**Tilting rotary table with chuck, for small milling machines**

**Who needs it and why**
- Owners of small milling machines, in model shops, repair shops and schools.
- They cut hole circles, flats, arcs and gear teeth, and need to turn the work through measured angles, flat, upright or in between.

**What it must do**
- Turn without end, cranked by hand; the user also feeds cuts with the crank.
- Divide a circle into 3, 4, 6 and 12 by whole turns of the crank. Read to 15 arc minutes or finer.
- Stay put when the hand leaves the crank, and lock for cutting.
- Let the user take up play in the drive, and grease it, without dismantling.
- Tilt from 0 to 90 degrees, clamp anywhere between, and read to 2 degrees or finer.
- Work face at least 90 mm across, to which work can also be clamped directly.
- Removable self-centring chuck for bars of 3 to 28 mm and discs of 30 to 50 mm, centring within 0.15 mm.

**Loads**
- 200 N on the table when flat; 100 N at the chuck when upright.
- Cutting torque about the table's axis: 8 N m with work clamped to the table, 2 N m on a 25 mm bar in the chuck.
- At most 40 N at the crank handle when feeding against the full torque.

**Fit and limits**
- Bolts to a machine table with 10 mm T-slots, using M8 screws in one slot, and squares itself on a standard 10 x 8 mm key. The user supplies screws and key.
- When flat: work face at most 75 mm above the machine's table, top of the chuck at most 130 mm.
- At most 8 kg, so that one person can lift it on.
- Surroundings: metal chips and cutting oil. Hand power only.

**Volume**
- 1,500 a year.

The designer's answer:

**Staying under 75 mm with a body that tilts**

Height comes first. Between the machine's table and the work face I need a base, a body with the drive in it, and the table. The obvious tilting layout swings the body about its middle between two cheeks. Even with a body only 90 mm wide and 41 mm high, the corner sweeps √(45² + 20.5²) = 49 mm. Over an 11.5 mm base plate, with a 13.5 mm table on top, the work face lands at 95 mm. That is out.

So I hinge the body near one edge. A 12 mm pin sits 23.5 mm above the floor and 51 mm to the side of the table's axis. The body rests on a pad 13 mm high, and the face comes to 13 + 41 + 13.5 = 67.5 mm. Turned through 90 degrees, the body's side lands on the other end of the same pad, so the pad is the stop at both ends. Its middle is relieved by 1 mm so that only the ends touch and the hinge cannot bind.

The pin runs through a cheek in front and a lug behind. The cheek has an arc slot at 26 mm radius for an M8 clamp bolt that threads into the body. At 15 N m on a spanner the bolt pulls 15 / (0.2 × 0.008) = 9.4 kN, and friction holds 9.4 kN × 0.15 × 26 mm = 37 N m. The worst lever from pivot to jaw tips is 92.5 mm, just short of upright, so 100 N there asks for 9.3 N m plus about one for the head's weight. The short hand lever gives only about 5 N m. It nips the tilt; the spanner clamps it for cutting.

With the table flat, the lever's 29 mm reach is more than the bolt's 22 mm height, so it cannot pass the machine's table. A shim picked under the bolt head makes it stand up when tight.

**Bolting down underneath the body**

The base takes two M8 screws 112 mm apart in one slot. The body covers one screw when flat and the other when upright, so the user tilts it to reach each. A 10 mm keyway in the sole keeps the base square meanwhile. The counterbores are 7 mm deep, which takes a low-head screw on a washer below the pad. Ordinary cap heads would stand up into the body.

**The drive**

Whole turns for 3, 4, 6 and 12 divisions need a ratio that 12 divides. I take 36:1, which is 10 degrees a turn. 72:1 would also do, but on the same wheel its teeth would be half the size and every move would take twice the cranking.

A single-start worm at 30 mm centres, module 1.25, has a lead angle of 4.8 degrees. With greased steel at a friction of 0.1 the friction angle is 5.7 degrees, so the table cannot drive the crank.

The wheel has plain helical teeth, not throated ones. That lets the worm shift in height when play is adjusted, but the teeth touch at a point. I estimate 1400 to 1800 MPa near full torque, still to be tested, so both parts are nitrided 42CrMo4 running in grease. Handbooks allow this steel, nitrided, only about 1000 MPa for long life. So the teeth's life at full torque has to be worked out, and their contact widened if it is too short.

The worm shaft runs in needle and thrust bearings in a steel sleeve whose bore is 1 mm off centre. Turning the sleeve from outside moves the worm towards the wheel. The teeth start with 0.1 mm of play, or 0.25 degrees at the table. Even turned the wrong way, the full 1 mm leaves 1.5 mm of tooth depth engaged.

The worm's axis is 38 mm above the floor, so a 64 mm handwheel clears the machine's table by 6 mm. Its pegs sit at 25 mm radius. At full torque the worm needs 8 / 36 / 0.45 = 0.49 N m. A wave washer that keeps the crank still adds 50 N × 0.15 × 14.5 mm = 0.11 N m. Plain flanged bushes would add too much to that. The worm's thrust of 354 N on a bush flange, at about 8 mm radius and a friction of 0.1, is 0.28 N m. The wheel also pushes the worm away with 354 N × tan 20° = 129 N, 25 mm ahead of bushes 33 mm apart, and cranked the worse way the thrust tips it further. The outer bush would take (129 × 25 + 354 × 7.4) / 33 = 177 N and the inner one 306 N, which is 483 N × 0.1 × 6 mm = 0.29 N m more. With 2 N for the table's own rubbing under 200 N, that makes about 50 N at the peg, over the 40 N allowed.

So two thrust ball bearings, 12 x 21 x 5 mm, take the thrust, one each way, and two needle bearings, 12 x 16 x 10 mm, take the side load. The needles sit 24.5 mm apart, the first 29.5 mm from the mesh, and carry 392 N and 263 N. At a rolling friction of 0.005 the bearings add 354 N × 0.005 × 8 mm + 655 N × 0.005 × 6 mm = 0.03 N m. The peg then needs (0.49 + 0.11 + 0.03) / 0.025 + 2 = 27 N.

The 40 mm dial carries 60 marks of 10 minutes, 2.1 mm apart. It slips on a lighter washer for zeroing, so the crank stays put.

**Carrying and locking the table**

A ball bearing could carry everything, but then its clearance would set the table's height. I use a 6002 only to centre the spindle. Its outer ring floats, and the flat iron faces of table and body take the load on a ring from 25 to 50 mm radius. A 44 mm flange below stops the table lifting, with a picked shim for 0.05 mm of play.

An M5 screw pushes a brass pin on the table's 50 mm hub. At 2 kN it holds 2 kN × 0.15 × 25 mm = 7.5 N m, with the worm behind it.

The table is 100 mm across with four T-slots. The standard slot of size 8 is at least 15 mm deep, more than the table is thick, so mine is a special one 9 mm deep. I supply four low M6 nuts for it.

**A low chuck**

Collets would be shorter but would not take 50 mm discs. I choose a 63 mm three-jaw scroll chuck turned with two tommy bars. It screws on an M14 x 1 nose on an adapter plate, centred by a plain register. Two set screws bear on a waist in the nose against unscrewing. The jaws' teeth are staggered by a third of the 5 mm pitch, so jaws and guides carry one, two or three dots. The teeth are oval, so the jaws also go in reversed for discs, with the second and third changing places.

**Making 1,500 a year**

Base, body and table are sand-cast iron, with 1 degree of draft on base and body and stock where they are machined. Welding would leave the cheek and sliding faces to distort. The round steel parts are turned from bar: free-cutting steel where loads are light, C45 for adapter, chuck body and pivot pin, 42CrMo4 for worm shaft, clamp bolt and tommy bars. The T-nuts are milled from C45. The wheel is hobbed as a separate piece so that the hob can run out. The scroll is turned, its spiral milled, and its bore ground after nitriding. The worm shaft is ground after nitriding too, where the needles run on it. The jaws are milled, hardened and ground. Scale and pointer are laser-cut stainless sheet. Bearings, washers, shims, circlip, spring pin, grease nipple and standard screws are bought.

**Order of assembly**

1. Wheel and bearing go on the table's spindle; the spindle goes into the body; shim and flange from below.
2. The worm is screwed into mesh. The first thrust bearing is slid over it, then the sleeve with its needle bearings, all packed with grease. Then the second thrust bearing, drag washer, collar, dial and handwheel.
3. Lock, nipple and pointer go on; the pin joins body to base; then scale and clamp.
4. T-nuts, adapter, and the chuck with its jaws.

**Check against the brief**

- Endless turning; 3, 4, 6 and 12 divisions: met, with 12, 9, 6 and 3 turns. Reading: met, 10 minutes.
- Crank stays put: met by lead angle and drag washer; vibration to be tested. Lock: missed by the pin alone, with 7.5 N m by calculation against 8. The worm takes the rest only once its play is used up, so the lock needs a stronger screw or a second pin; to be tested on oily faces.
- Play and greasing from outside: met, by the sleeve and a nipple behind the mesh.
- Tilt 0 to 90 degrees: met, with marks each degree. Room for the spanner above the machine's table at small tilts: to be tested.
- Work face: met, 100 mm, with slots. Ordinary T-nuts do not fit them.
- Chuck range: met, 2 to 32 mm, and 27 to 60 mm reversed. Centring within 0.15 mm: to be tested, since the jaws are ground singly and not in the assembled chuck.
- 200 N flat: met, at about 0.04 MPa on the sliding faces. 100 N upright: met, downwards on the pad and upwards with the clamp tightened by spanner, not by the lever alone.
- 8 N m: not shown, because of the point contact; to be tested once the teeth's life is worked out. 2 N m on a 25 mm bar: 3 jaws × 500 N × 0.15 × 12.5 mm = 2.8 N m on a dry bar, if the bars give 500 N a jaw. I estimate 45 to 80 N of hand force for that. On an oily bar, at a friction of 0.1, it is only 1.9 N m, and the jaws need about 535 N each. Not shown until the jaw force is measured.
- Crank force: met by calculation, with about 27 N against 40 N; to be tested.
- Mounting: met, but only with low-head M8 screws, which the user must be told to get. Heights: met, 67.5 and 116 mm. Mass: met, 6.8 kg.
- Chips and oil: to be tested. Only the close faces of table and body, and the collar over the worm's outer bearings, keep chips out; there is no seal.

design.py (build123d, millimetres) builds the pieces and their assembly, and ends with product, the parts list, where each made piece names the folder of its shop programs. Its other words: bodies: what moves as one, the first standing still; joins: how the copies of a body hold; joints: a tree, each at 0 in the pose drawn; flexible: thin and springy; stops: copies that meet at the end of a range; couples: gears, screws, belts and cables; order: each copy with the way it comes from, and how far; show: about six seconds of the product at work; stands: false if it is held, hung or bolted down; mounted: what a wall, door or bench holds; beside: lies by the product; carries: the load of its use; yearly: how many are made in a year; spec: the ratings, loads, sizes and flows of such a product; lead: screwed in along its way. Part 1 of 2:

FILE: design.py
"""Tilting rotary table, 100 mm, 36:1, with a 63 mm three-jaw lever chuck."""
import math
from functools import cache

from build123d import *


DRAFT, STOCK = 1, 2  # sand castings: degrees of draft, and metal left for machining
PLAY, PRESS, EDGE = 0.05, 0.03, 0.5  # running clearance, interference, broken edge
DRILL_POINT = 0.18  # length of a 140 degree point, as a share of the diameter
KNURL_PITCH, KNURL_W, KNURL_LEAN = 2, 0.45, 30
PITCH = {3: 0.5, 4: 0.7, 5: 0.8, 6: 1, 8: 1.25, 14: 1}  # metric threads

# Base; its origin is on the floor under the table's axis
PLATE_T, PLATE_R, CAST_R = 11.5, 5, 2
PLATE_HALF = [(-91, -15), (-76, -50), (24, -50), (51, -19)]
PAD_X, PAD_L, PAD_W, PAD_Z = -20, 134, 26, 13  # the body rests here, flat and upright
RELIEF_X, RELIEF_L, RELIEF_Z = -24, 80, 12  # only the pad's ends touch, so that the hinge can't bind
BOLT_SPAN, BOLT_HOLE, BOLT_BORE, BOLT_SEAT = 112, 9, 17, 6  # for low-head M8 screws DIN 7984 on washers, at 12 N m
TENON_W, TENON_H, TENON_L = 10, 3, 80  # a key DIN 6885 A 10 x 8 x 80 squares the base in a T-slot 10 while it is bolted down
PIVOT_X, PIVOT_Z, PIVOT_D, PIVOT_PLAY, PIVOT_L = -51, 23.5, 12, 0.03, 132
CHEEK_R, CHEEK_T, CHEEK_FOOT_X, CHEEK_TOP_X, CHEEK_EDGE, CHEEK_CORNER = 36.5, 15, -73, -70, 1.5, 6
ARC_R, ARC_W, ARC_FROM, ARC_TO = 26, 9, -6, 100  # clamp slot
LUG_R, LUG_Y, LUG_T, LUG_SCREW_L = 14.5, 55, 12, 8  # second support of the pivot pin
ZERO_ANGLE = -4  # clamp bolt and pointer about the pivot, with the table flat

# Body; its origin is the middle of its top face
BODY_H, BODY_LEFT, BODY_R, BODY_BACK, HEEL_R = 41, -61.5, 50, 51, 12
FOOT_H, CORNER_ANGLE, CORNER_AT, CORE_D = 12, -40, 51, 24
POCKET_D, POCKET_H = 50, 23  # gear pocket
BEARING_D, BEARING_OD, BEARING_W, BEARING_Z = 15, 32, 9, -33  # bearing 6002
BEARING_SEAT, BEARING_JOURNAL = 32.01, 15.005  # H7 and k5: the outer ring floats, so the sliding face alone sets the table's height
SEAT_FLOOR, LIP_D, RECESS_D, RECESS_Z = -33.4, 28, 48, -36  # the lip stays clear of the outer ring
NIPPLE_X, NIPPLE_TAP_L, NIPPLE_HOLE_L = -15, 7.5, 14  # grease nipple DIN 71412 A M6 behind the mesh
NIPPLE_D, NIPPLE_DEEP, NIPPLE_AF, NIPPLE_BODY, NIPPLE_ANGLE, NIPPLE_Z, NIPPLE_OUT, NIPPLE_HEAD = 6, 5.5, 7, 3, 0, 3, 0, 6.5
DRAIN_R, DRAIN_ANGLE, DRAIN_D = 21.5, -60, 3  # old grease leaves over the flange
WORM_ANGLE, CENTRES, WORM_Z = 24, 30, -16
CRANK_FACE, BOSS_SIDE, WORM_BORE_L = 55, 19, 68  # along and beside the worm's axis
LOCK_ANGLE, LOCK_Z, LOCK_TAP_L = -45, -5.5, 16
CLAMP_TAP_L, POINTER_R, SMALL_TAP_L = 16, 46, 6
INDEX_ANGLE, INDEX_L, MARK_W, MARK_H = 40, 3, 1, 0.3  # the index meets a long tick when the slots are square

# Table; its origin is the middle of its sliding face
TABLE_D, TABLE_T, TABLE_EDGE, TABLE_ANGLE = 100, 13.5, 1, -102.5
SLOT_W, SLOT_HEAD, SLOT_LIP, SLOT_H, SLOT_END = 8, 13, 4.5, 9, 19  # special low T-slots, shallower than DIN 650, for the four M6 nuts supplied
RING_R, RING_W, RING_H = 42.5, 1.5, 0.8
OIL_R, OIL_ANGLE, OIL_HOLE, OIL_D, OIL_GROOVE_H = 39.5, 66, 3, 4, 0.8
DIMPLE_R, DIMPLE_ANGLE, DIMPLE_D = 46, -63, 2
CENTRE_D, CENTRE_H = 12, 10  # centre bore 12 H8
HUB_H, SEAT_D, SPINDLE_D, SPINDLE_TAP_L, DOWEL_HOLE_L = 8, 36, 18, 15, 6
RIM_TICKS, RIM_TICK_H, TICK_D, TICK_H, TICK_LONG, TICK_SHORT = 72, 0.2, 1, 0.1, 5, 3
FLANGE_D, FLANGE_T, FLANGE_BOSS, SINK_D = 44, 4, 19, 13.44
END_SHIM_D, END_SHIM_OD, END_SHIM_T = 14, 20, 0.3  # DIN 988, picked in steps of 0.05 to set the flange's gap, the table's end play

# Worm drive; places along the worm count from the mesh
MODULE, TEETH, FLANK, HELIX, BACKLASH = 1.25, 36, 20, 4.8, 0.1
WHEEL_W, WHEEL_SCREW_R, WHEEL_BORE_H, WHEEL_TAP_L = 11, 14, 5, 7.5
DOWEL_D, DOWEL_L, DOWEL_WALL, DOWEL_CHAMFER, DOWEL_SLOT = 4, 16, 0.8, 0.75, 0.48  # spring pin ISO 8752, which keys the wheel
WORM_HALF, NECK_D, SHOULDER_FROM, SHOULDER_TO, SHAFT_D, FLAT_H, FLAT_FROM = 10, 11.5, 16, 19, 12, 1, 69
NEEDLE_D, NEEDLE_L, SHAFT_PLAY = 16, 10, 0.01  # needle bearings HK 1210 on a ground h6 shaft
THRUST_D, THRUST_T, THRUST_OUT = 21, 5, 1  # thrust ball bearings, one each way; the outer one stands so far out of its seat
SLEEVE_D, ECCENTRIC, GROOVE_AT, GROOVE_W, GROOVE_H, SLEEVE_CLAMP_AT = 24, 1, 46, 6, 1, 37  # both screws bear in grooves, clear of the fit and the needles
DIAL_D, RIM_L, RIM_KNURL = 40, 10, 5  # the sleeve's rim carries the dial's index
DIAL_L, DIAL_BAND, BAND_D, DIAL_GAP, DIAL_TICKS = 15, 4, 41, 0.2, 60
COLLAR_D, COLLAR_FLANGE, COLLAR_T, DIAL_RECESS = 20, 31.5, 2, 33
DRAG_OD, DRAG_ID, DRAG_T, DRAG_H, DRAG_SEAT = 31.6, 26.4, 0.4, 1.6, 32  # wave washer, 50 N: the crank holds while the dial is zeroed
HAND_D, HAND_T, HAND_HUB_D, HAND_HUB_L, HAND_EDGE, HAND_ANGLE = 64, 12.5, 36, 11, 1.5, 71
PEG_R, PEG_D, PEG_SHANK, PEG_IN, PEG_LONG = 25, 7, 6, 9, 32
PEG_SHORT = 15

# Tilt clamp, table lock, scale and pointer
CLAMP_AF, CLAMP_HEAD, CLAMP_L, CLAMP_THREAD, CLAMP_TURN = 14, 11, 32, 18, -8
WASHER_D, WASHER_BORE, WASHER_T, LEVER_L = 21, 8.4, 4, 22  # washer DIN 7349 M8
CLAMP_SHIM_OD, CLAMP_SHIM_T = 14, 0.5  # DIN 988, picked from 0.1 to 1.3 (29 degrees each 0.1) so that the tight lever stands up
LOCK_AF, LOCK_HEAD, LOCK_L, LOCK_THREAD, LOCK_SLOT_W, LOCK_SLOT_H = 10, 11.5, 15, 13, 1.5, 2
LOCK_PIN_D, LOCK_PIN_L = 4, 14
SHEET_T, SMALL_HOLE, SCALE_W, SCALE_Y, SCALE_FLAT, SCALE_TAIL = 0.8, 3.4, 11, -57.5, 15, 20
SCALE_SCREW_FLAT, SCALE_SCREW_TAIL, SCALE_TICK_W, SCALE_TICK_H, SCALE_TICKS = 7.5, 14.5, 0.2, 0.3, (5.5, 4.5, 3.5)
POINTER_D, POINTER_L, POINTER_W, POINTER_TIP, POINTER_OUT, POINTER_TANGENT = 10, 8, 4, 0.4, 3.5, 121

# Adapter and chuck; the chuck's origin is the middle of its face
ADAPTER_D, ADAPTER_T, ADAPTER_SCREW_R, ADAPTER_BORE_H, ADAPTER_EDGE = 77, 10, 29.5, 6.5, 0.8
SPIGOT_L, SPIGOT_PLAY, NOSE_D, NOSE_L, NOSE_THREAD, NOSE_EDGE = 5, 0.03, 14, 16.5, 8, 0.8  # chuck nose M14 x 1 with a plain 14 register
WAIST_D, WAIST_L, HUB_SCREW_Z, HUB_SCREW_L = 13.4, 5, 3, 6  # two set screws on the nose's waist keep the chuck from unscrewing
NUT_L, NUT_H, NUT_HEAD_H, NUT_PLAY = 16, 7.5, 4, 0.2
CHUCK_D, CHUCK_T, CHUCK_ANGLE = 63, 13, 6
CHUCK_HUB_D, CHUCK_H, REGISTER_L, CHUCK_TAP_L, SCROLL_D, SCROLL_Z = 28, 27.5, 10, 18.5, 58, -8
HUB_ROOT, CEILING, SCROLL_SPIGOT, SCROLL_PLAY = 28.3, -7.8, 57.6, 0.03  # recess for the scroll
GUIDE_W, NECK_W, RIB_TOP, RIB_BOTTOM, GUIDE_FLOOR = 10, 6, -1.2, -5.5, -10.5
BAR_D, BAR_Z, BAR_L, RING_D, RING_T, RING_ANGLE = 5, -4.3, 10, 62.5, 7, -109
TOMMY_L, TOMMY_TIP, TOMMY_ROOT = 100, 4.9, 0.8  # one tempered bar holds the chuck's body while the other turns the scroll
DOT_D, DOT_H, DOT_STEP, GUIDE_DOT, JAW_DOT = 2, 0.3, 3, (27, 8), (13, 3)  # one, two and three dots pair each jaw with its guide
SPIRAL_PITCH, SPIRAL_R, SPIRAL_ARCS, SPIRAL_STEP, LAND_W, LAND_H = 5, 15.5, 14, 60, 2.2, 2.2
JAW_NOSE, JAW_STEPS, JAW_RELIEF_W, JAW_RELIEF_H = 0.5, [(28.5, 1.5), (18, 6), (8.5, 11)], 1, 2
JAW_TOOTH_H, JAW_TOOTH_PLAY, JAW_NECK, JAW_TRAVEL = 2, 0.1, 5.5, 16
CLIP_T, CLIP_GROOVE, CLIP_SLOT = 1.5, 26.6, 1.6  # circlip DIN 471 28 x 1.5
WAVE_OD, WAVE_ID, WAVE_T, WAVE_H = 28, 20.3, 0.3, 1.2  # as fitted, 0.3 under its free height: 20 N

BODY_Z = PAD_Z + BODY_H
CHEEK_Y = -BODY_R - CHEEK_T
SCALE_ROOT = CHEEK_R + SHEET_T - SCALE_TICK_H
WHEEL_D = MODULE * TEETH / math.cos(math.radians(HELIX))
WORM_D, WORM_LEAD = 2 * CENTRES - WHEEL_D, math.pi * WHEEL_D / TEETH
SLEEVE_FROM, SLEEVE_TO, RIM_RECESS = SHOULDER_TO + THRUST_T, CRANK_FACE + RIM_L, DRAG_H - PLAY
THRUST_SINK = RIM_RECESS + THRUST_T - THRUST_OUT  # from the rim's face to the outer thrust bearing's seat
COLLAR_L, COLLAR_NOSE = DIAL_L + 2 * DIAL_GAP, RIM_RECESS - THRUST_OUT
HAND_AT = SLEEVE_TO + PLAY + COLLAR_L
SHAFT_END = round(HAND_AT + HAND_HUB_L + HAND_T)
SPINDLE_END = BEARING_Z + EDGE
FLANGE_H = BEARING_Z - END_SHIM_T - RECESS_Z + PLAY + FLANGE_T
CHUCK_Z = BODY_Z + TABLE_T + ADAPTER_T + CHUCK_H
CLIP_Z = -CHUCK_T - RING_T - PLAY - CLIP_T
UP, DOWN = (Align.CENTER, Align.CENTER, Align.MIN), (Align.CENTER, Align.CENTER, Align.MAX)


def polar(radius, angle):
    return radius * math.cos(math.radians(angle)), radius * math.sin(math.radians(angle))


def radial(angle, radius, z):
    """A place on a round wall, with its z axis pointing outward."""
    return Rot(Z=angle) * Pos(radius, 0, z) * Rot(Y=90)


def about_pivot(radius, angle, y):
    """A place on the side of the cheek, with z toward the front and x away from the pivot."""
    return Pos(PIVOT_X, y, PIVOT_Z) * Rot(X=90) * Rot(Z=angle) * Pos(radius, 0)


def on_worm(along):
    """A place on the worm's axis in the body, with z toward the handwheel and y up."""
    return Rot(Z=WORM_ANGLE) * Location(Plane((along, CENTRES, WORM_Z), x_dir=(0, 1, 0), z_dir=(1, 0, 0)))


def on_boss(along):
    """A place on the boss's side, level with the sleeve's axis, with z outward."""
    return on_worm(along) * Pos(BOSS_SIDE, -ECCENTRIC) * Rot(Y=90)


def section(*points, plane=Plane.XZ):
    with BuildSketch(plane) as sketch:
        Polygon(*points, align=None)
    return sketch.sketch


def drilled(d, length, core, depth):
    """A reamed or threaded hole down from z = 0, with its core hole drilled further."""
    with BuildPart() as hole:
        revolve(section((0, 1), (d / 2, 1), (d / 2, -length), (core / 2, -length), (core / 2, -depth), (0, -depth - core * DRILL_POINT)), Axis.Z)
    return hole.part


def tapped(d, thread, depth=None):
    return drilled(d, thread, d - PITCH[d], depth or thread + 3 * PITCH[d])


def rod(d, length, edge=EDGE):
    with BuildPart() as pin:
        Cylinder(d / 2, length, align=UP)
        chamfer(pin.edges().filter_by(GeomType.CIRCLE), edge)
    return pin.part


def ring(bore, outside, height):
    with BuildPart() as washer:
        Cylinder(outside / 2, height, align=UP)
        Hole(bore / 2)
    return washer.part


def ticks(d, count, every, depth=TICK_H):
    """Graduation grooves up a rim from z = 0, each so many of them long."""
    places = PolarLocations(d / 2 + TICK_D / 2 - depth, count)
    return [place * Solid.make_cylinder(TICK_D / 2, TICK_SHORT if k % every else TICK_LONG) for k, place in enumerate(places)]


def knurl(d, z, width, leans=(-KNURL_LEAN, KNURL_LEAN)):
    """Cuts V grooves round a band whose middle is at z, one set for each lean."""
    for lean in leans:
        groove = Pos(Z=z) * Rot(X=lean) * Rot(Z=45) * Solid.make_box(KNURL_W, KNURL_W, width, Plane((-KNURL_W / 2, -KNURL_W / 2, -width / 2)))
        add([place * groove for place in PolarLocations(d / 2, round(math.pi * d / KNURL_PITCH))], mode=Mode.SUBTRACT)


def cheek_side(radius, drop):
    """The end of the cheek's arc, and a point so far down the drafted side below it."""
    top = Vector(PIVOT_X, PIVOT_Z) + Vector(polar(radius, DRAFT))
    return top, top + Vector(polar(drop, DRAFT - 90))


def rim_band(thickness, flat, tail, y):
    """A band that lies on the cheek's rim: along its top, round its arc and down its side."""
    with BuildSketch(Plane.XZ.offset(-y)) as band:
        with BuildLine():
            ends = []
            for r in (CHEEK_R, CHEEK_R + thickness):
                arc = CenterArc((PIVOT_X, PIVOT_Z), r, DRAFT, 90 - DRAFT)
                ends.append((Line(arc @ 1, arc @ 1 - Vector(flat, 0)) @ 1, Line(*cheek_side(r, tail)) @ 1))
            for pair in zip(*ends):
                Line(*pair)
        make_face()
    return band.sketch


def upright(outline, y, thickness, radius):
    """A wall of the base casting, drafted on both faces, with rounded edges."""
    with BuildPart() as wall:
        extrude(Pos(0, y, 0) * (Plane.XZ * outline), amount=thickness, dir=(0, 1, 0))
        split(bisect_by=Plane.XY.offset(-STOCK))
        draft(wall.faces().filter_by(Axis.Y), Plane.XY.offset(-STOCK), DRAFT)
        sides = wall.faces().sort_by(Axis.Y)
        fillet([e for e in sides[0].edges() + sides[-1].edges() if e.center().Z > 0], radius)
    return wall.part


@cache
def base_casting():
    rim, low = CHEEK_R + STOCK, -2 * STOCK
    with BuildSketch() as cheek:
        with BuildLine():
            arc = CenterArc((PIVOT_X, PIVOT_Z), rim, DRAFT, 90 - DRAFT)
            heel = cheek_side(rim, PIVOT_Z - low)[1]
            Polyline(arc @ 1, (CHEEK_TOP_X, PIVOT_Z + rim), (CHEEK_FOOT_X, heel.Y), heel, arc @ 0)
        make_face()
        fillet(cheek.vertices().group_by(Axis.Y)[-1].sort_by(Axis.X)[0], CHEEK_CORNER)
    with BuildSketch() as lug:
        with BuildLine():
            arc = CenterArc((PIVOT_X, PIVOT_Z), LUG_R, 5, 170)
            Polyline(arc @ 1, arc @ 1 + (arc % 1) * (PIVOT_Z - low), arc @ 0 - (arc % 0) * (PIVOT_Z - low), arc @ 0)
        make_face()
    with BuildPart() as casting:
        with BuildSketch(Plane.XY.offset(-STOCK)) as plate:
            Polygon(*PLATE_HALF, *[(x, -y) for x, y in reversed(PLATE_HALF)], align=None)
            with Locations((PIVOT_X, LUG_Y - STOCK)):
                Rectangle(2 * LUG_R, LUG_T)
            fillet([v for v in plate.vertices() if abs(v.X - PIVOT_X) > LUG_R + 1], PLATE_R)
        extrude(amount=PLATE_T + STOCK, taper=DRAFT)
        fillet(casting.edges().group_by(Axis.Z)[-1], CAST_R)
        with BuildSketch(Plane.XY.offset(PLATE_T)):
            with Locations((PAD_X, 0)):
                RectangleRounded(PAD_L, PAD_W, PLATE_R + 3)
        extrude(amount=PAD_Z - PLATE_T + STOCK, taper=45)
        add(upright(cheek.sketch, CHEEK_Y - STOCK - EDGE, CHEEK_T + 2 * STOCK + 2 * EDGE, 2 * CAST_R))
        add(upright(lug.sketch, LUG_Y - STOCK, LUG_T + STOCK, CAST_R + 1))
        for y in (STOCK - BODY_R, LUG_Y - STOCK):
            fillet(casting.edges().sort_by_distance((PIVOT_X, y, PLATE_T))[0], CAST_R)
    return casting.part


BOLTS = [(PAD_X - BOLT_SPAN / 2, 0), (PAD_X + BOLT_SPAN / 2, 0)]
LUG_SCREW = Pos(PIVOT_X, LUG_Y + LUG_T / 2, PIVOT_Z + LUG_R)


def scale_screws(radius):
    """The two seats on the cheek's rim, with z outward."""
    low = cheek_side(radius, SCALE_SCREW_TAIL)[1]
    return [Pos(PIVOT_X - SCALE_SCREW_FLAT, SCALE_Y, PIVOT_Z + radius), Pos(low.X, SCALE_Y, low.Y) * Rot(Y=90 - DRAFT)]


def make_base():
    with BuildPart() as base:
        add(base_casting())
        split(bisect_by=Plane.XY)
        split(bisect_by=Plane.XZ.offset(-CHEEK_Y), keep=Keep.BOTTOM)
        with Locations((PAD_X, 0, PAD_Z)):
            Box(PAD_L, PAD_W, 2 * STOCK, align=UP, mode=Mode.SUBTRACT)
        with Locations((RELIEF_X, 0, RELIEF_Z)):
            Box(RELIEF_L, PAD_W, STOCK, align=UP, mode=Mode.SUBTRACT)
        extrude(rim_band(2 * STOCK, PIVOT_X - CHEEK_FOOT_X, PIVOT_Z + STOCK, CHEEK_Y), amount=CHEEK_T, dir=(0, 1, 0), mode=Mode.SUBTRACT)
        rim = base.faces().sort_by(Axis.Y)[0].edges()
        fillet([e for e in rim if e.center().Z > 1 and e.center().X > PIVOT_X - SCALE_FLAT], CHEEK_EDGE)
        with Locations((PIVOT_X, -BODY_R, PLATE_T), (PIVOT_X, LUG_Y - 4 * STOCK, PLATE_T)):
            Box(3 * CHEEK_R, 4 * STOCK, 2 * CHEEK_R, align=(Align.CENTER, Align.MIN, Align.MIN), mode=Mode.SUBTRACT)
        with Locations(*[(x, y, PAD_Z) for x, y in BOLTS]):
            CounterBoreHole(BOLT_HOLE / 2, BOLT_BORE / 2, PAD_Z - BOLT_SEAT)
        with BuildSketch():
            with Locations((PAD_X, 0)):
                SlotOverall(TENON_L, TENON_W)
        extrude(amount=TENON_H, mode=Mode.SUBTRACT)
        with Locations(about_pivot(0, 0, CHEEK_Y)):
            CounterSinkHole(PIVOT_D / 2, PIVOT_D / 2 + EDGE, counter_sink_angle=90)
        with BuildSketch(Plane(about_pivot(0, 0, CHEEK_Y))):
            SlotArc(Edge.make_circle(ARC_R, start_angle=ARC_FROM, end_angle=ARC_TO), ARC_W)
        extrude(amount=-CHEEK_T, mode=Mode.SUBTRACT)
        with Locations(LUG_SCREW):
            Hole(5 / 2, LUG_R)
        add([place * tapped(3, SMALL_TAP_L) for place in scale_screws(CHEEK_R)], mode=Mode.SUBTRACT)
    return base.part


def body_outline(rounded):
    """The casting at its parting, with stock on the left, front, right and crank faces."""
    side, turn = BODY_R + STOCK + 1, Rot(Z=WORM_ANGLE)
    across, along = polar(1, CORNER_ANGLE), polar(1, WORM_ANGLE)
    face, boss = CRANK_FACE + STOCK + 1, CENTRES + BOSS_SIDE
    corner = ((CORNER_AT + side * across[1]) / across[0], -side)
    with BuildSketch() as outline:
        Polygon((BODY_LEFT - STOCK - 1, BODY_BACK), (BODY_LEFT - STOCK - 1, -side), corner,
                (side, (CORNER_AT - side * across[0]) / across[1]), (side, (face - side * along[0]) / along[1]),
                (turn * Pos(face, boss)).position, (turn * Pos((BODY_BACK - boss * along[0]) / along[1], boss)).position, align=None)
        fillet(outline.vertices().sort_by_distance((*corner, 0))[0], side if rounded else CAST_R + 1)
        fillet(outline.vertices().sort_by_distance((0, BODY_BACK, 0))[0], 4 * PLATE_R)
    return outline.sketch


@cache
def body_casting():
    parting = Plane.XY.offset(-BODY_H - STOCK)
    with BuildPart() as casting:
        extrude(parting * body_outline(True), amount=BODY_H + 2 * STOCK, taper=DRAFT)
        extrude(parting * body_outline(False), amount=FOOT_H + STOCK, taper=DRAFT)
        with Locations(parting):
            Cone(CORE_D / 2 - 2, CORE_D / 2, BODY_H + 2 * STOCK, align=UP, mode=Mode.SUBTRACT)
    return casting.part


def on_front(radius):
    return Pos(Z=-BODY_Z) * about_pivot(radius, ZERO_ANGLE, -BODY_R)


NIPPLE = Pos(NIPPLE_X, BODY_BACK, WORM_Z) * Rot(X=-90)


def make_body():
    with BuildPart() as body:
        add(body_casting())
        with Locations((BODY_LEFT, -BODY_R, -BODY_H)):
            Box(BODY_R - BODY_LEFT, 3 * BODY_R, BODY_H, align=Align.MIN, mode=Mode.INTERSECT)
        split(bisect_by=Plane(on_worm(CRANK_FACE)), keep=Keep.BOTTOM)
        with BuildSketch(Plane.XZ) as heel:
            with Locations((BODY_LEFT, -BODY_H)):
                Rectangle(2 * HEEL_R, 2 * HEEL_R)
            with Locations((BODY_LEFT + HEEL_R, HEEL_R - BODY_H)):
                Circle(HEEL_R, mode=Mode.SUBTRACT)
        extrude(amount=2 * BODY_R, both=True, mode=Mode.SUBTRACT)
        revolve(section((0, 0), (POCKET_D / 2 + EDGE, 0), (POCKET_D / 2, -EDGE), (POCKET_D / 2, -POCKET_H), (BEARING_SEAT / 2 + EDGE, -POCKET_H),
                        (BEARING_SEAT / 2, -POCKET_H - EDGE), (BEARING_SEAT / 2, SEAT_FLOOR), (LIP_D / 2, SEAT_FLOOR), (LIP_D / 2, RECESS_Z),
                        (RECESS_D / 2, RECESS_Z), (RECESS_D / 2, -BODY_H), (0, -BODY_H)), Axis.Z, mode=Mode.SUBTRACT)
        with Locations(polar(DRAIN_R, DRAIN_ANGLE)):
            Hole(DRAIN_D / 2)
        add(on_worm(CRANK_FACE) * Pos(0, -ECCENTRIC) * drilled(SLEEVE_D, WORM_BORE_L, SLEEVE_D - 0.4, WORM_BORE_L + 1), mode=Mode.SUBTRACT)
        with Locations(on_boss(GROOVE_AT), on_boss(SLEEVE_CLAMP_AT)):
            Hole(5 / 2, BOSS_SIDE)
        with Locations(on_front(0)):
            CounterSinkHole(PIVOT_D / 2, PIVOT_D / 2 + EDGE, counter_sink_angle=90)
        add([on_front(ARC_R) * tapped(8, CLAMP_TAP_L), on_front(POINTER_R) * tapped(3, SMALL_TAP_L), NIPPLE * tapped(NIPPLE_D, NIPPLE_TAP_L, NIPPLE_HOLE_L),
             radial(LOCK_ANGLE, BODY_R, LOCK_Z) * tapped(5, LOCK_TAP_L, BODY_R - SEAT_D / 2)], mode=Mode.SUBTRACT)
        with BuildSketch():
            with PolarLocations(TABLE_D / 2 + MARK_W + INDEX_L / 2, 1, INDEX_ANGLE):
                SlotCenterToCenter(INDEX_L, MARK_W)
        extrude(amount=-MARK_H, mode=Mode.SUBTRACT)
    return body.part


WHEEL_TOP = WORM_Z + WHEEL_W / 2
WHEEL_SCREWS, DOWEL = [polar(WHEEL_SCREW_R, a) for a in (0, 120, 240)], polar(WHEEL_SCREW_R, 180)
TABLE_PROFILE = [(0, SPINDLE_END), (BEARING_JOURNAL / 2 - EDGE, SPINDLE_END), (BEARING_JOURNAL / 2, SPINDLE_END + EDGE),
                 (BEARING_JOURNAL / 2, BEARING_Z + BEARING_W), ((SPINDLE_D - SPIGOT_PLAY) / 2, BEARING_Z + BEARING_W),
                 ((SPINDLE_D - SPIGOT_PLAY) / 2, WHEEL_TOP), (SEAT_D / 2, WHEEL_TOP), (SEAT_D / 2, -HUB_H),
                 ((POCKET_D - PLAY) / 2 - EDGE, -HUB_H), ((POCKET_D - PLAY) / 2, EDGE - HUB_H), ((POCKET_D - PLAY) / 2, 0), (TABLE_D / 2, 0),
                 (TABLE_D / 2, TABLE_T - TABLE_EDGE), (TABLE_D / 2 - TABLE_EDGE, TABLE_T), (0, TABLE_T)]


def make_table():
    with BuildPart() as table:
        revolve(section(*TABLE_PROFILE), Axis.Z)
        for width, top in ((SLOT_W, TABLE_T), (SLOT_HEAD, TABLE_T - SLOT_LIP)):
            with BuildSketch(Plane.XY.offset(TABLE_T - SLOT_H)):
                with PolarLocations(SLOT_END + TABLE_D / 4, 4):
                    SlotCenterToCenter(TABLE_D / 2, width)
            extrude(amount=top - TABLE_T + SLOT_H, mode=Mode.SUBTRACT)
        add(Pos(Z=TABLE_T - RING_H) * ring(2 * RING_R - RING_W, 2 * RING_R + RING_W, RING_H), mode=Mode.SUBTRACT)
        with Locations((0, 0, OIL_GROOVE_H - OIL_D / 2)):
            Torus(OIL_R, OIL_D / 2, mode=Mode.SUBTRACT)  # oil groove
        with Locations(Plane.XY.offset(TABLE_T)):
            Hole(CENTRE_D / 2, CENTRE_H)
            with Locations(polar(OIL_R, OIL_ANGLE)):
                Hole(OIL_HOLE / 2)
            with Locations(polar(DIMPLE_R, DIMPLE_ANGLE)):
                Cone(0, DIMPLE_D / 2, DIMPLE_D / 2, align=DOWN, mode=Mode.SUBTRACT)
        with Locations((*DOWEL, WHEEL_TOP)):
            Hole(DOWEL_D / 2, DOWEL_HOLE_L)
        add([Pos(x, y, WHEEL_TOP) * Rot(X=180) * tapped(4, WHEEL_TAP_L) for x, y in WHEEL_SCREWS], mode=Mode.SUBTRACT)
        add(Pos(Z=SPINDLE_END) * Rot(X=180) * tapped(6, SPINDLE_TAP_L), mode=Mode.SUBTRACT)
        add(ticks(TABLE_D, RIM_TICKS, 2, RIM_TICK_H), mode=Mode.SUBTRACT)
    return table.part


def make_worm_wheel():
    """The origin is in the middle plane."""
    # Through-hobbed helical teeth at the worm's lead angle, as tables of this class have. Each touches the worm at a point
    # (1400 MPa on two teeth at 8 N m, 1800 on one), so wheel and worm are nitrided steel and run in grease
    pitch, tip, root = WHEEL_D / 2, WHEEL_D / 2 + MODULE, WHEEL_D / 2 - 1.25 * MODULE
    base = pitch * math.cos(math.atan(math.tan(math.radians(FLANK)) / math.cos(math.radians(HELIX))))
    involute = lambda r: math.tan(math.acos(base / r)) - math.acos(base / r)
    half = lambda r: math.degrees((WORM_LEAD / 2 - BACKLASH) / WHEEL_D + involute(pitch) - involute(r))
    radii = [base + (tip - base) * k / 4 for k in range(5)]
    twist = math.degrees(WHEEL_W * math.tan(math.radians(HELIX)) / pitch)
    with BuildSketch() as gear:
        with BuildLine():
            for k in range(TEETH):
                a, step = 360 * k / TEETH - twist / 2, 360 / TEETH
                rise = Spline(polar(root, a - half(base) - EDGE), *[polar(r, a - half(r)) for r in radii[1:]])
                fall = Spline(*[polar(r, a + half(r)) for r in radii[:0:-1]], polar(root, a + half(base) + EDGE))
                RadiusArc(rise @ 1, fall @ 0, -tip)
                RadiusArc(fall @ 1, polar(root, a + step - half(base) - EDGE), -root)
        make_face()
    with BuildPart() as wheel:
        add(Pos(Z=-WHEEL_W / 2) * Solid.extrude_linear_with_rotation(gear.face(), (0, 0, 0), (0, 0, WHEEL_W), twist))
        Hole(SPINDLE_D / 2)
        with Locations(DOWEL):
            Hole(DOWEL_D / 2)
        with Locations(Plane.XY.offset(-WHEEL_W / 2) * Rot(X=180)):
            with Locations(*WHEEL_SCREWS):
                CounterBoreHole(4.5 / 2, 7.5 / 2, WHEEL_BORE_H)
    return wheel.part


WORM_TIP, WORM_ROOT = WORM_D / 2 + MODULE, WORM_D / 2 - 1.25 * MODULE
WORM_GAP = WORM_LEAD / 2 - 2.5 * MODULE * math.tan(math.radians(FLANK))  # width of the groove's floor
FLAT_ANGLE = HAND_ANGLE - 90
# Where the groove passes the side of the flat, so that it takes a tooth of the wheel
WORM_PHASE = WORM_LEAD * ((WORM_ANGLE + 90 - TABLE_ANGLE) * TEETH / 360 + (FLAT_ANGLE - 180) / 360) % WORM_LEAD


def make_worm_shaft():
    """A single right-hand start; the origin is at the mesh, and the flat faces +x."""
    shaft, spread = (SHAFT_D - SHAFT_PLAY) / 2, 3 * MODULE * math.tan(math.radians(FLANK))
    with BuildPart() as groove:
        add(section((WORM_ROOT, -WORM_GAP / 2), (WORM_ROOT + 3 * MODULE, -WORM_GAP / 2 - spread),
                    (WORM_ROOT + 3 * MODULE, WORM_GAP / 2 + spread), (WORM_ROOT, WORM_GAP / 2)))
        sweep(path=Edge.make_helix(WORM_LEAD, WORM_LEAD, WORM_D / 2), is_frenet=True)
    with BuildPart() as worm:
        revolve(section((0, -WORM_HALF), (WORM_TIP - 2, -WORM_HALF), (WORM_TIP, 2 - WORM_HALF), (WORM_TIP, WORM_HALF), (NECK_D / 2, WORM_HALF),
                        (NECK_D / 2, SHOULDER_FROM), (WORM_TIP, SHOULDER_FROM), (WORM_TIP, SHOULDER_TO), (shaft, SHOULDER_TO),
                        (shaft, SHAFT_END - EDGE), (shaft - EDGE, SHAFT_END), (0, SHAFT_END)), Axis.Z, mode=Mode.ADD)
        for k in range(-4, 3):
            add(Pos(Z=WORM_PHASE + k * WORM_LEAD) * groove.part, mode=Mode.SUBTRACT)
        with Locations((SHAFT_D / 2 - FLAT_H, 0, FLAT_FROM)):
            Box(SHAFT_D, SHAFT_D, SHAFT_END, align=(Align.MIN, Align.CENTER, Align.MIN), mode=Mode.SUBTRACT)
    return worm.part


def make_worm_sleeve():
    """Turning it in the body sets the backlash; the origin is on the bore, at the crank face."""
    r, end = (SLEEVE_D - PLAY) / 2, SLEEVE_FROM - CRANK_FACE
    with BuildPart() as sleeve:
        add(Pos(0, -ECCENTRIC, end) * rod(2 * r, 1 - end))
        for along in (GROOVE_AT, SLEEVE_CLAMP_AT):
            add(Pos(0, -ECCENTRIC, along - CRANK_FACE - GROOVE_W / 2) * ring(2 * (r - GROOVE_H), SLEEVE_D, GROOVE_W), mode=Mode.SUBTRACT)
        Cylinder(DIAL_D / 2, RIM_L, align=UP)
        chamfer(sleeve.edges().sort_by(Axis.Z)[-1], 0.3)
        knurl(DIAL_D, RIM_KNURL / 2, RIM_KNURL, [0])
        with Locations((0, 0, RIM_L)):
            Hole(DRAG_SEAT / 2, RIM_RECESS)
            Hole((THRUST_D + PLAY) / 2, THRUST_SINK)
            Hole(NEEDLE_D / 2)
        add(Pos(Z=RIM_L) * Rot(Z=90) * Rot(X=180) * ticks(DIAL_D, 1, 1)[0], mode=Mode.SUBTRACT)
    return sleeve.part


def make_thrust_collar():
    """The origin is on its flange, which the drag washer presses; its nose runs on the outer thrust bearing."""
    with BuildPart() as collar:
        add(ring(SHAFT_D, COLLAR_FLANGE, COLLAR_T))
        add(Pos(Z=-COLLAR_NOSE) * ring(SHAFT_D, COLLAR_D - PLAY, COLLAR_NOSE + COLLAR_L))
        with Locations(radial(0, COLLAR_D / 2, COLLAR_L / 2)):
            Hole(3 / 2, COLLAR_D / 2)
    return collar.part


def make_dial():
    """The origin is on its inner face; a wave washer presses it on the collar's flange."""
    inner, outer, band = COLLAR_T - DIAL_GAP, DIAL_L + DIAL_GAP - WAVE_H, DIAL_L - DIAL_BAND
    with BuildPart() as dial:
        revolve(section((DIAL_RECESS / 2, 0), (DIAL_D / 2, 0), (DIAL_D / 2, band - EDGE), (BAND_D / 2, band), (BAND_D / 2, DIAL_L - EDGE),
                        (BAND_D / 2 - EDGE, DIAL_L), (DIAL_RECESS / 2, DIAL_L), (DIAL_RECESS / 2, outer), (COLLAR_D / 2, outer),
                        (COLLAR_D / 2, inner), (DIAL_RECESS / 2, inner)), Axis.Z)
        add(ticks(DIAL_D, DIAL_TICKS, 6), mode=Mode.SUBTRACT)
        knurl(BAND_D, DIAL_L - DIAL_BAND / 2, 1.5 * DIAL_BAND)
    return dial.part


PEGS = [(0, PEG_R), (0, -PEG_R)]


def make_handwheel():
    with BuildPart() as wheel:
        add(Pos(Z=HAND_HUB_L) * rod(HAND_D, HAND_T, HAND_EDGE))
        add(rod(HAND_HUB_D, HAND_HUB_L + 1))
        Hole(SHAFT_D / 2)
        with Locations(*PEGS):
            Hole(PEG_SHANK / 2)
        with Locations(radial(0, HAND_HUB_D / 2, HAND_HUB_L / 2)):
            Hole(6 / 2, HAND_HUB_D / 2)
        knurl(HAND_D, HAND_HUB_L + HAND_T / 2, HAND_T)
    return wheel.part


def make_peg(length, shank=PEG_SHANK + PRESS):
    with BuildPart() as peg:
        Cylinder(PEG_D / 2, length, align=UP)
        Cylinder(shank / 2, PEG_IN, align=DOWN)
        ends = peg.edges().filter_by(GeomType.CIRCLE).sort_by(Axis.Z)
        chamfer([ends[0], ends[-1]], EDGE)
    return peg.part


def make_long_peg():
    return make_peg(PEG_LONG)


def make_short_peg():
    return make_peg(PEG_SHORT)


def make_tommy_bar():
    with BuildPart() as bar:
        add(make_peg(TOMMY_L - PEG_IN, TOMMY_TIP))
        fillet(bar.edges().filter_by(GeomType.CIRCLE).sort_by_distance((0, 0, 0))[0], TOMMY_ROOT)
    return bar.part


def make_pivot_pin():
    return rod(PIVOT_D - PIVOT_PLAY, PIVOT_L, 1)


def hexagon_screw(af, head, d, length):
    """The head stands on z = 0, with flats toward y."""
    with BuildPart() as screw:
        with BuildSketch():
            RegularPolygon(af / 2, 6, major_radius=False)
        extrude(amount=head)
        revolve(section((af / 2, head), (af, head), (af, head - af / 4)), Axis.Z, mode=Mode.SUBTRACT)
        revolve(section((0, 0), (d / 2, 0), (d / 2, PITCH[d] * 0.7 - length), (d / 2 - PITCH[d] * 0.7, -length), (0, -length)), Axis.Z)
    return screw.part


LEVER_SEAT = radial(90, CLAMP_AF / 2, CLAMP_HEAD / 2)


def make_clamp_bolt():
    with BuildPart() as bolt:
        add(hexagon_screw(CLAMP_AF, CLAMP_HEAD, 8, CLAMP_L))
        with Locations(LEVER_SEAT):
            Hole(PEG_SHANK / 2, PEG_IN + 1)
    return bolt.part


def make_clamp_lever():
    return make_peg(LEVER_L)


def make_lock_screw():
    with BuildPart() as screw:
        add(hexagon_screw(LOCK_AF, LOCK_HEAD, 5, LOCK_L))
        with Locations((0, 0, LOCK_HEAD)):
            Box(2 * LOCK_AF, LOCK_SLOT_W, LOCK_SLOT_H, align=DOWN, mode=Mode.SUBTRACT)
    return screw.part


def make_lock_pin():
    return rod(LOCK_PIN_D, LOCK_PIN_L)


def make_flange():
    """The origin is on its underside; the boss clamps the shim and the bearing's inner ring."""
    with BuildPart() as flange:
        Cylinder(FLANGE_D / 2, FLANGE_T, align=UP)
        Cylinder(FLANGE_BOSS / 2, FLANGE_H, align=UP)
        Cylinder(END_SHIM_D / 2 - PLAY, FLANGE_H + EDGE, align=UP)
        with Locations(Rot(X=180)):
            CounterSinkHole(6.6 / 2, SINK_D / 2, counter_sink_angle=90)
    return flange.part


def scale_tick(degree):
    return SCALE_TICKS[0 if degree % 10 == 0 else 1 if degree % 5 == 0 else 2]


def make_tilt_scale():
    """It lies on the cheek's rim, and shares the base's origin."""
    with BuildPart() as strip:
        extrude(rim_band(SHEET_T, SCALE_FLAT, SCALE_TAIL, SCALE_Y), amount=SCALE_W / 2, both=True)
        with Locations(*scale_screws(CHEEK_R)):
            Hole(SMALL_HOLE / 2, 2 * SHEET_T)
        add([about_pivot(SCALE_ROOT, ZERO_ANGLE + degree, SCALE_Y + SCALE_W / 2) * Pos(Y=-SCALE_TICK_W / 2)
             * Solid.make_box(SHEET_T, SCALE_TICK_W, scale_tick(degree)) for degree in range(91)], mode=Mode.SUBTRACT)
    return strip.part


def make_pointer():
    """The origin is under its screw; the tip is bent up, and ends over the near ends of the ticks."""
    bend = 2 * SHEET_T - POINTER_L
    with BuildPart() as pointer:
        with BuildSketch():
            Circle(POINTER_D / 2)
            Polygon((bend, -POINTER_W / 2), polar(POINTER_D / 2, -POINTER_TANGENT), polar(POINTER_D / 2, POINTER_TANGENT), (bend, POINTER_W / 2), align=None)
            Circle(SMALL_HOLE / 2, mode=Mode.SUBTRACT)
        extrude(amount=SHEET_T)
        root = section((-POINTER_W / 2, 0), (POINTER_W / 2, 0), (POINTER_W / 2, SHEET_T), (-POINTER_W / 2, SHEET_T), plane=Plane.YZ.offset(bend))
        revolve(root, Axis((bend, 0, 2 * SHEET_T), (0, 1, 0)), 90)
        extrude(section((-POINTER_W / 2, 2 * SHEET_T), (POINTER_W / 2, 2 * SHEET_T), (POINTER_TIP / 2, POINTER_OUT),
                        (-POINTER_TIP / 2, POINTER_OUT), plane=Plane.YZ.offset(-POINTER_L)), amount=SHEET_T)
    return pointer.part


ADAPTER_SCREWS = [(ADAPTER_SCREW_R, 0), (-ADAPTER_SCREW_R, 0)]


def make_adapter_plate():
    with BuildPart() as adapter:
        add(rod(ADAPTER_D, ADAPTER_T, ADAPTER_EDGE))
        add(Pos(Z=-SPIGOT_L) * rod(CENTRE_D - SPIGOT_PLAY, 2 * SPIGOT_L))
        Cylinder(WAIST_D / 2, ADAPTER_T + WAIST_L, align=UP)
        with Locations((0, 0, ADAPTER_T + WAIST_L)):
            Cylinder((NOSE_D - SPIGOT_PLAY) / 2, NOSE_L - WAIST_L, align=UP)
        chamfer(adapter.edges().sort_by(Axis.Z)[-1], NOSE_EDGE)
        with Locations(*[(x, y, ADAPTER_T) for x, y in ADAPTER_SCREWS]):
            CounterBoreHole(6.6 / 2, 11 / 2, ADAPTER_BORE_H)
    return adapter.part


def make_t_nut():
    """The origin is in the plane of its shoulders."""
    with BuildPart() as nut:
        Box(NUT_L, SLOT_HEAD - 2 * NUT_PLAY, NUT_HEAD_H, align=DOWN)
        Box(NUT_L, SLOT_W - NUT_PLAY, NUT_H - NUT_HEAD_H, align=UP)
        Hole(6 / 2)
    return nut.part


BAR_HOLES = [radial(a, CHUCK_D / 2, BAR_Z) for a in (60, 180, 300)]
RING_HOLES = [radial(a, RING_D / 2, -CHUCK_T - RING_T / 2) for a in (0, 120, 240)]
HUB_SCREWS = [radial(a, CHUCK_HUB_D / 2, HUB_SCREW_Z - CHUCK_H) for a in (60, 180)]
GUIDE_DOTS = [Rot(Z=120 * guide) * Pos(GUIDE_DOT[0] - k * DOT_STEP, GUIDE_DOT[1]) for guide in range(3) for k in range(guide + 1)]


def make_chuck_body():
    hub, r, clip = (CHUCK_HUB_D - SCROLL_PLAY) / 2, CHUCK_D / 2, CLIP_Z + CLIP_SLOT
    with BuildPart() as chuck:
        revolve(section((0, 0), (r - EDGE, 0), (r, -EDGE), (r, PLAY - CHUCK_T), (SCROLL_D / 2, PLAY - CHUCK_T), (SCROLL_D / 2, CEILING),
                        (HUB_ROOT / 2, CEILING), (HUB_ROOT / 2, PLAY - CHUCK_T), (hub, PLAY - CHUCK_T),
                        (hub, clip), (CLIP_GROOVE / 2, clip), (CLIP_GROOVE / 2, CLIP_Z), (hub, CLIP_Z),
                        (hub, EDGE - CHUCK_H), (hub - EDGE, -CHUCK_H), (0, -CHUCK_H)), Axis.Z)
        add(Pos(Z=-CHUCK_H) * Rot(X=180) * tapped(NOSE_D, CHUCK_TAP_L, CHUCK_H), mode=Mode.SUBTRACT)
        for width, floor, top in ((GUIDE_W, RIB_TOP, 0), (NECK_W, RIB_BOTTOM, RIB_TOP), (GUIDE_W, GUIDE_FLOOR, RIB_BOTTOM)):
            with BuildSketch(Plane.XY.offset(floor)):
                with PolarLocations(r, 3):
                    Rectangle(CHUCK_D, width)
            extrude(amount=top - floor, mode=Mode.SUBTRACT)
        with Locations(*BAR_HOLES):
            Hole(BAR_D / 2, BAR_L)
        with Locations(*HUB_SCREWS):
            Hole(4 / 2, CHUCK_HUB_D / 2)
        with Locations(*GUIDE_DOTS):
            Hole(DOT_D / 2, DOT_H)
    return chuck.part


def spiral(angle, offset=0):
    """A point on the middle of the scroll's land, or so far outside it."""
    return polar(SPIRAL_R + offset + SPIRAL_PITCH * angle / 360, angle)


def make_scroll():
    floor = SCROLL_Z - LAND_H
    with BuildPart() as scroll:
        add(Pos(Z=-CHUCK_T - RING_T) * rod(RING_D, RING_T, 0.3))
        with Locations((0, 0, -CHUCK_T)):
            Cylinder(SCROLL_SPIGOT / 2, floor + CHUCK_T, align=UP)
        with BuildSketch(Plane.XY.offset(floor)):
            with BuildLine():
                for side in (-LAND_W / 2, LAND_W / 2):
                    for k in range(SPIRAL_ARCS):
                        ThreePointArc(*[spiral((k + part) * SPIRAL_STEP, side) for part in (0, 0.5, 1)])
                for end in (0, SPIRAL_ARCS * SPIRAL_STEP):
                    Line(spiral(end, -LAND_W / 2), spiral(end, LAND_W / 2))
            make_face()
        extrude(amount=LAND_H)
        with Locations((0, 0, SCROLL_Z)):
            CounterBoreHole(CHUCK_HUB_D / 2, HUB_ROOT / 2 + 0.2, SCROLL_Z + CHUCK_T + EDGE)
        with Locations(*RING_HOLES):
            Hole(BAR_D / 2, BAR_L)
        knurl(RING_D, -CHUCK_T - RING_T / 2, 1.5 * RING_T)
    return scroll.part


JAW_W, JAW_FOOT = GUIDE_W - 2 * PLAY, SCROLL_Z + 0.1
LEAN = SPIRAL_PITCH / (2 * math.pi)  # the spiral's centres of curvature lie so far beside a jaw's middle
TOOTH_R = SPIRAL_R - LAND_W / 2  # oval teeth at the spiral's smallest radius, so that the jaws also go in reversed


def jaw_teeth(number):
    """Inner and outer flank of each tooth on the jaw's middle line; each jaw's first tooth is a third of a pitch further out, so they go in 1, 2, 3."""
    land = SPIRAL_R + SPIRAL_PITCH * (CHUCK_ANGLE + 120 * (number - 1) - RING_ANGLE) / 360
    gap = (LAND_W + JAW_TOOTH_PLAY) / 2
    starts = [land + gap + k * SPIRAL_PITCH for k in range(-3, 4)]
    return [(x, x + SPIRAL_PITCH - 2 * gap) for x in starts if x < JAW_STEPS[0][0] - 2]


def jaw_dots(number):
    return [Pos(JAW_DOT[0] - k * DOT_STEP, -JAW_W / 2, JAW_DOT[1]) * Rot(X=90) for k in range(number)]


def jaw_outline(radius):
    with BuildSketch() as outline:
        flank = JAW_W / 2 / math.tan(math.radians(60))
        land = JAW_NOSE * math.tan(math.radians(60))
        Polygon((JAW_NOSE, land), (JAW_NOSE, -land), (flank, -JAW_W / 2), (radius, -JAW_W / 2), (radius, JAW_W / 2), (flank, JAW_W / 2), align=None)
        Circle(radius, mode=Mode.INTERSECT)
    return outline.sketch


def make_jaw(number):
    """Drawn closed, along +x from the chuck's origin."""
    with BuildPart() as jaw:
        with BuildSketch(Plane.XY.offset(JAW_FOOT)):
            for inner, outer in jaw_teeth(number):
                with BuildSketch(mode=Mode.PRIVATE) as tooth:
                    add(jaw_outline(JAW_STEPS[0][0]))
                    for centre in ((outer - TOOTH_R, LEAN), (inner + TOOTH_R, -LEAN)):
                        with Locations(centre):
                            Circle(math.hypot(TOOTH_R, LEAN), mode=Mode.INTERSECT)
                add(tooth.sketch)
        extrude(amount=-JAW_TOOTH_H)
        floor = JAW_FOOT
        for radius, top in JAW_STEPS:
            relief = JAW_RELIEF_H if floor > 0 else 0
            extrude(Pos(Z=floor) * jaw_outline(radius - JAW_RELIEF_W), amount=top - floor)
            extrude(Pos(Z=floor + relief) * jaw_outline(radius), amount=top - floor - relief)
            floor = top
        with Locations(*[(0, side * (JAW_NECK + GUIDE_W) / 2, (RIB_TOP + RIB_BOTTOM) / 2) for side in (-1, 1)]):
            Box(CHUCK_D, GUIDE_W, RIB_TOP - RIB_BOTTOM + PLAY, mode=Mode.SUBTRACT)
        with Locations(*jaw_dots(number)):
            Hole(DOT_D / 2, DOT_H)
    return jaw.part


def make_jaw_1():
    return make_jaw(1)


def make_jaw_2():
    return make_jaw(2)


def make_jaw_3():
    return make_jaw(3)


def socket(part, af, depth):
    with BuildPart() as screw:
        add(part)
        with BuildSketch(Plane.XY.offset(part.bounding_box().max.Z)):
            RegularPolygon(af / 2, 6, major_radius=False)
        extrude(amount=-depth, mode=Mode.SUBTRACT)
    return screw.part


def make_cap_screw(d, length, head, af):
    with BuildPart() as screw:
        Cylinder(head / 2, d, align=UP)
        Cylinder(d / 2, length, align=DOWN)
    return socket(screw.part, af, d / 2)


def make_set_screw(d, length):
    return socket(Pos(Z=-length) * rod(d, length, 0.6 * PITCH[d]), d / 2, length * 0.4)


def make_countersunk_screw():
    with BuildPart() as screw:
        revolve(section((0, 0), (SINK_D / 2, 0), (3, 3 - SINK_D / 2), (3, -20), (0, -20)), Axis.Z)
    return socket(screw.part, 4, 2.6)


def make_pan_screw():
    with BuildPart() as screw:
        Cylinder(2.8, 2.4, align=UP)
        fillet(screw.edges().sort_by(Axis.Z)[-1], 1.3)
        Cylinder(1.5, 6, align=DOWN)
        with Locations((0, 0, 2.4)):
            for turn in (0, 90):
                Box(3, 0.7, 1.4, rotation=(0, 0, turn), align=DOWN, mode=Mode.SUBTRACT)
    return screw.part


def make_circlip():
    inner, lug, back, wide, gap = CLIP_GROOVE / 2, 4.7, 3.2, 4, 4.2
    across = (gap + wide) / 2
    with BuildPart() as clip:
        with BuildSketch():
            with Locations((0, 0.2 * back)):
                Circle(inner + 0.8 * back)
            with Locations((-across, -0.6 * inner), (across, -0.6 * inner)):
                Rectangle(wide, inner + lug, align=(Align.CENTER, Align.MAX))
            Circle(inner + lug, mode=Mode.INTERSECT)
            Circle(inner, mode=Mode.SUBTRACT)
            Rectangle(gap, inner + 2 * lug, align=(Align.CENTER, Align.MAX), mode=Mode.SUBTRACT)
            with Locations((-across, -inner - 2), (across, -inner - 2)):
                Circle(1, mode=Mode.SUBTRACT)
        extrude(amount=CLIP_T)
    return clip.part


def make_dowel_pin():
    with BuildPart() as pin:
        with Locations((0, 0, -DOWEL_L / 2)):
            Cylinder(DOWEL_D / 2, DOWEL_L)
            chamfer(pin.edges().filter_by(GeomType.CIRCLE), DOWEL_CHAMFER, 0.5 * DOWEL_WALL)
            Cylinder(DOWEL_D / 2 - DOWEL_WALL, DOWEL_L, mode=Mode.SUBTRACT)
        with Locations((0, -DOWEL_D / 2, -DOWEL_L / 2)):
            Box(DOWEL_SLOT, DOWEL_D, DOWEL_L, mode=Mode.SUBTRACT)
    return pin.part


def make_nipple_nipple():
    lean = math.radians(NIPPLE_ANGLE)
    along = (math.sin(lean), 0, math.cos(lean))
    with BuildPart() as nipple:
        Cylinder(NIPPLE_D / 2, NIPPLE_DEEP, align=(Align.CENTER, Align.CENTER, Align.MAX))
        chamfer(nipple.edges().group_by(Axis.Z)[0], 0.6)
        with BuildSketch():
            RegularPolygon(NIPPLE_AF / 2, 6, major_radius=False, rotation=30)  # a flat faces +x
        extrude(amount=NIPPLE_BODY)
        with BuildSketch(Plane(origin=(0, 0, NIPPLE_Z), x_dir=(along[2], 0, -along[0]), z_dir=(0, -1, 0))):  # half the head
            f = NIPPLE_OUT
            Polygon((0, 0), (3, 0), (3, f), (2.45, f + 1.4), (2.45, f + 2.8), (NIPPLE_HEAD / 2, f + 3.8), (NIPPLE_HEAD / 2, f + 4.9), (1.6, f + 7.5), (0, f + 7.5), align=None)
        revolve(axis=Axis((0, 0, NIPPLE_Z), along))
        with Locations(Plane(origin=(0, 0, NIPPLE_Z), x_dir=(along[2], 0, -along[0]), z_dir=along).offset(NIPPLE_OUT + 7.5)):
            Cylinder(1, 1, mode=Mode.SUBTRACT)
            with Locations((0, 0, -0.9)):
                Sphere(0.9)  # the ball that closes it
        with Locations((0, 0, -NIPPLE_DEEP)):
            Cylinder(1.25, NIPPLE_DEEP + NIPPLE_Z, align=(Align.CENTER, Align.CENTER, Align.MIN), mode=Mode.SUBTRACT)
    return nipple.part


def make_wave_washer(bore, outside, thickness, height):
    wave = (height - thickness) / 2
    rims = [Edge.make_spline([(*polar(d / 2, a), wave + polar(wave, 3 * a)[0]) for a in range(0, 360, 10)], periodic=True) for d in (bore, outside)]
    with BuildPart() as washer:
        extrude(Face.make_surface_from_curves(*rims), amount=thickness, dir=(0, 0, 1))
    return washer.part


BODY = Pos(Z=BODY_Z)
TABLE = BODY * Rot(Z=TABLE_ANGLE)
CHUCK = Pos(Z=CHUCK_Z) * Rot(Z=CHUCK_ANGLE)
CLAMP = about_pivot(ARC_R, ZERO_ANGLE, CHEEK_Y - WASHER_T - CLAMP_SHIM_T) * Rot(Z=CLAMP_TURN - ZERO_ANGLE)
LOCK = BODY * radial(LOCK_ANGLE, (POCKET_D - PLAY) / 2, LOCK_Z)
POINTER = BODY * on_front(POINTER_R)
SMALL_SEATS = [*scale_screws(CHEEK_R + SHEET_T), POINTER * Pos(Z=SHEET_T)]
TOMMY_BARS = [Pos(-45, y, PEG_D / 2) * Rot(Y=90) for y in (128, 138)]
SPARE_NUTS = [Pos(x, 152, NUT_HEAD_H) for x in (-15, 10)]


def on_crank(along):
    return BODY * on_worm(along) * Rot(Z=FLAT_ANGLE)

if __name__ == "__main__":
    flat, wheel_seat = SHAFT_D / 2 - FLAT_H, WORM_Z - WHEEL_W / 2 + WHEEL_BORE_H
    flange = TABLE * Pos(Z=RECESS_Z - PLAY - FLANGE_T)
    pan_screw, small_washer, t_nut, set_screw = make_pan_screw(), ring(3.2, 7, 0.5), make_t_nut(), make_set_screw(5, LUG_SCREW_L)
    wheel_screw, adapter_screw = make_cap_screw(4, 12, 7, 3), make_cap_screw(6, 12, 10, 5)
    needle_bearing, thrust_bearing = ring(SHAFT_D, NEEDLE_D, NEEDLE_L), ring(SHAFT_D, THRUST_D, THRUST_T)
    hub_screw, tommy_bar = make_set_screw(4, HUB_SCREW_L), make_tommy_bar()
    assembly = Compound(children=[
        Location() * make_base(),  # Base-1
        BODY * make_body(),  # Body-1
        about_pivot(0, 0, CHEEK_Y + PIVOT_L) * make_pivot_pin(),  # Pivot pin-1
        LUG_SCREW * Pos(Z=PIVOT_D / 2 + LUG_SCREW_L - LUG_R) * set_screw,  # Set screw-1
        Location() * make_tilt_scale(),  # Tilt scale-1
        POINTER * make_pointer(),  # Pointer-1
        *[seat * small_washer for seat in SMALL_SEATS],  # Small washer
        *[seat * Pos(Z=0.5) * pan_screw for seat in SMALL_SEATS],  # Pan screw
        CLAMP * Pos(Z=-CLAMP_SHIM_T - WASHER_T) * ring(WASHER_BORE, WASHER_D, WASHER_T),  # Clamp washer-1
        CLAMP * Pos(Z=-CLAMP_SHIM_T) * ring(8 + PLAY, CLAMP_SHIM_OD, CLAMP_SHIM_T),  # Clamp shim-1
        CLAMP * make_clamp_bolt(),  # Clamp bolt-1
        CLAMP * LEVER_SEAT * make_clamp_lever(),  # Clamp lever-1
        LOCK * make_lock_pin(),  # Lock pin-1
        LOCK * Pos(Z=LOCK_PIN_L + LOCK_L) * Rot(Z=30) * make_lock_screw(),  # Lock screw-1
        BODY * NIPPLE * make_nipple_nipple(),  # Grease nipple-1
        BODY * Pos(Z=BEARING_Z) * ring(20.6, BEARING_OD, BEARING_W),  # Bearing outer ring-1
        BODY * Pos(Z=BEARING_Z) * ring(BEARING_D, 20.4, BEARING_W),  # Bearing inner ring-1
        TABLE * make_table(),  # Table-1
        TABLE * Pos(Z=WORM_Z) * make_worm_wheel(),  # Worm wheel-1
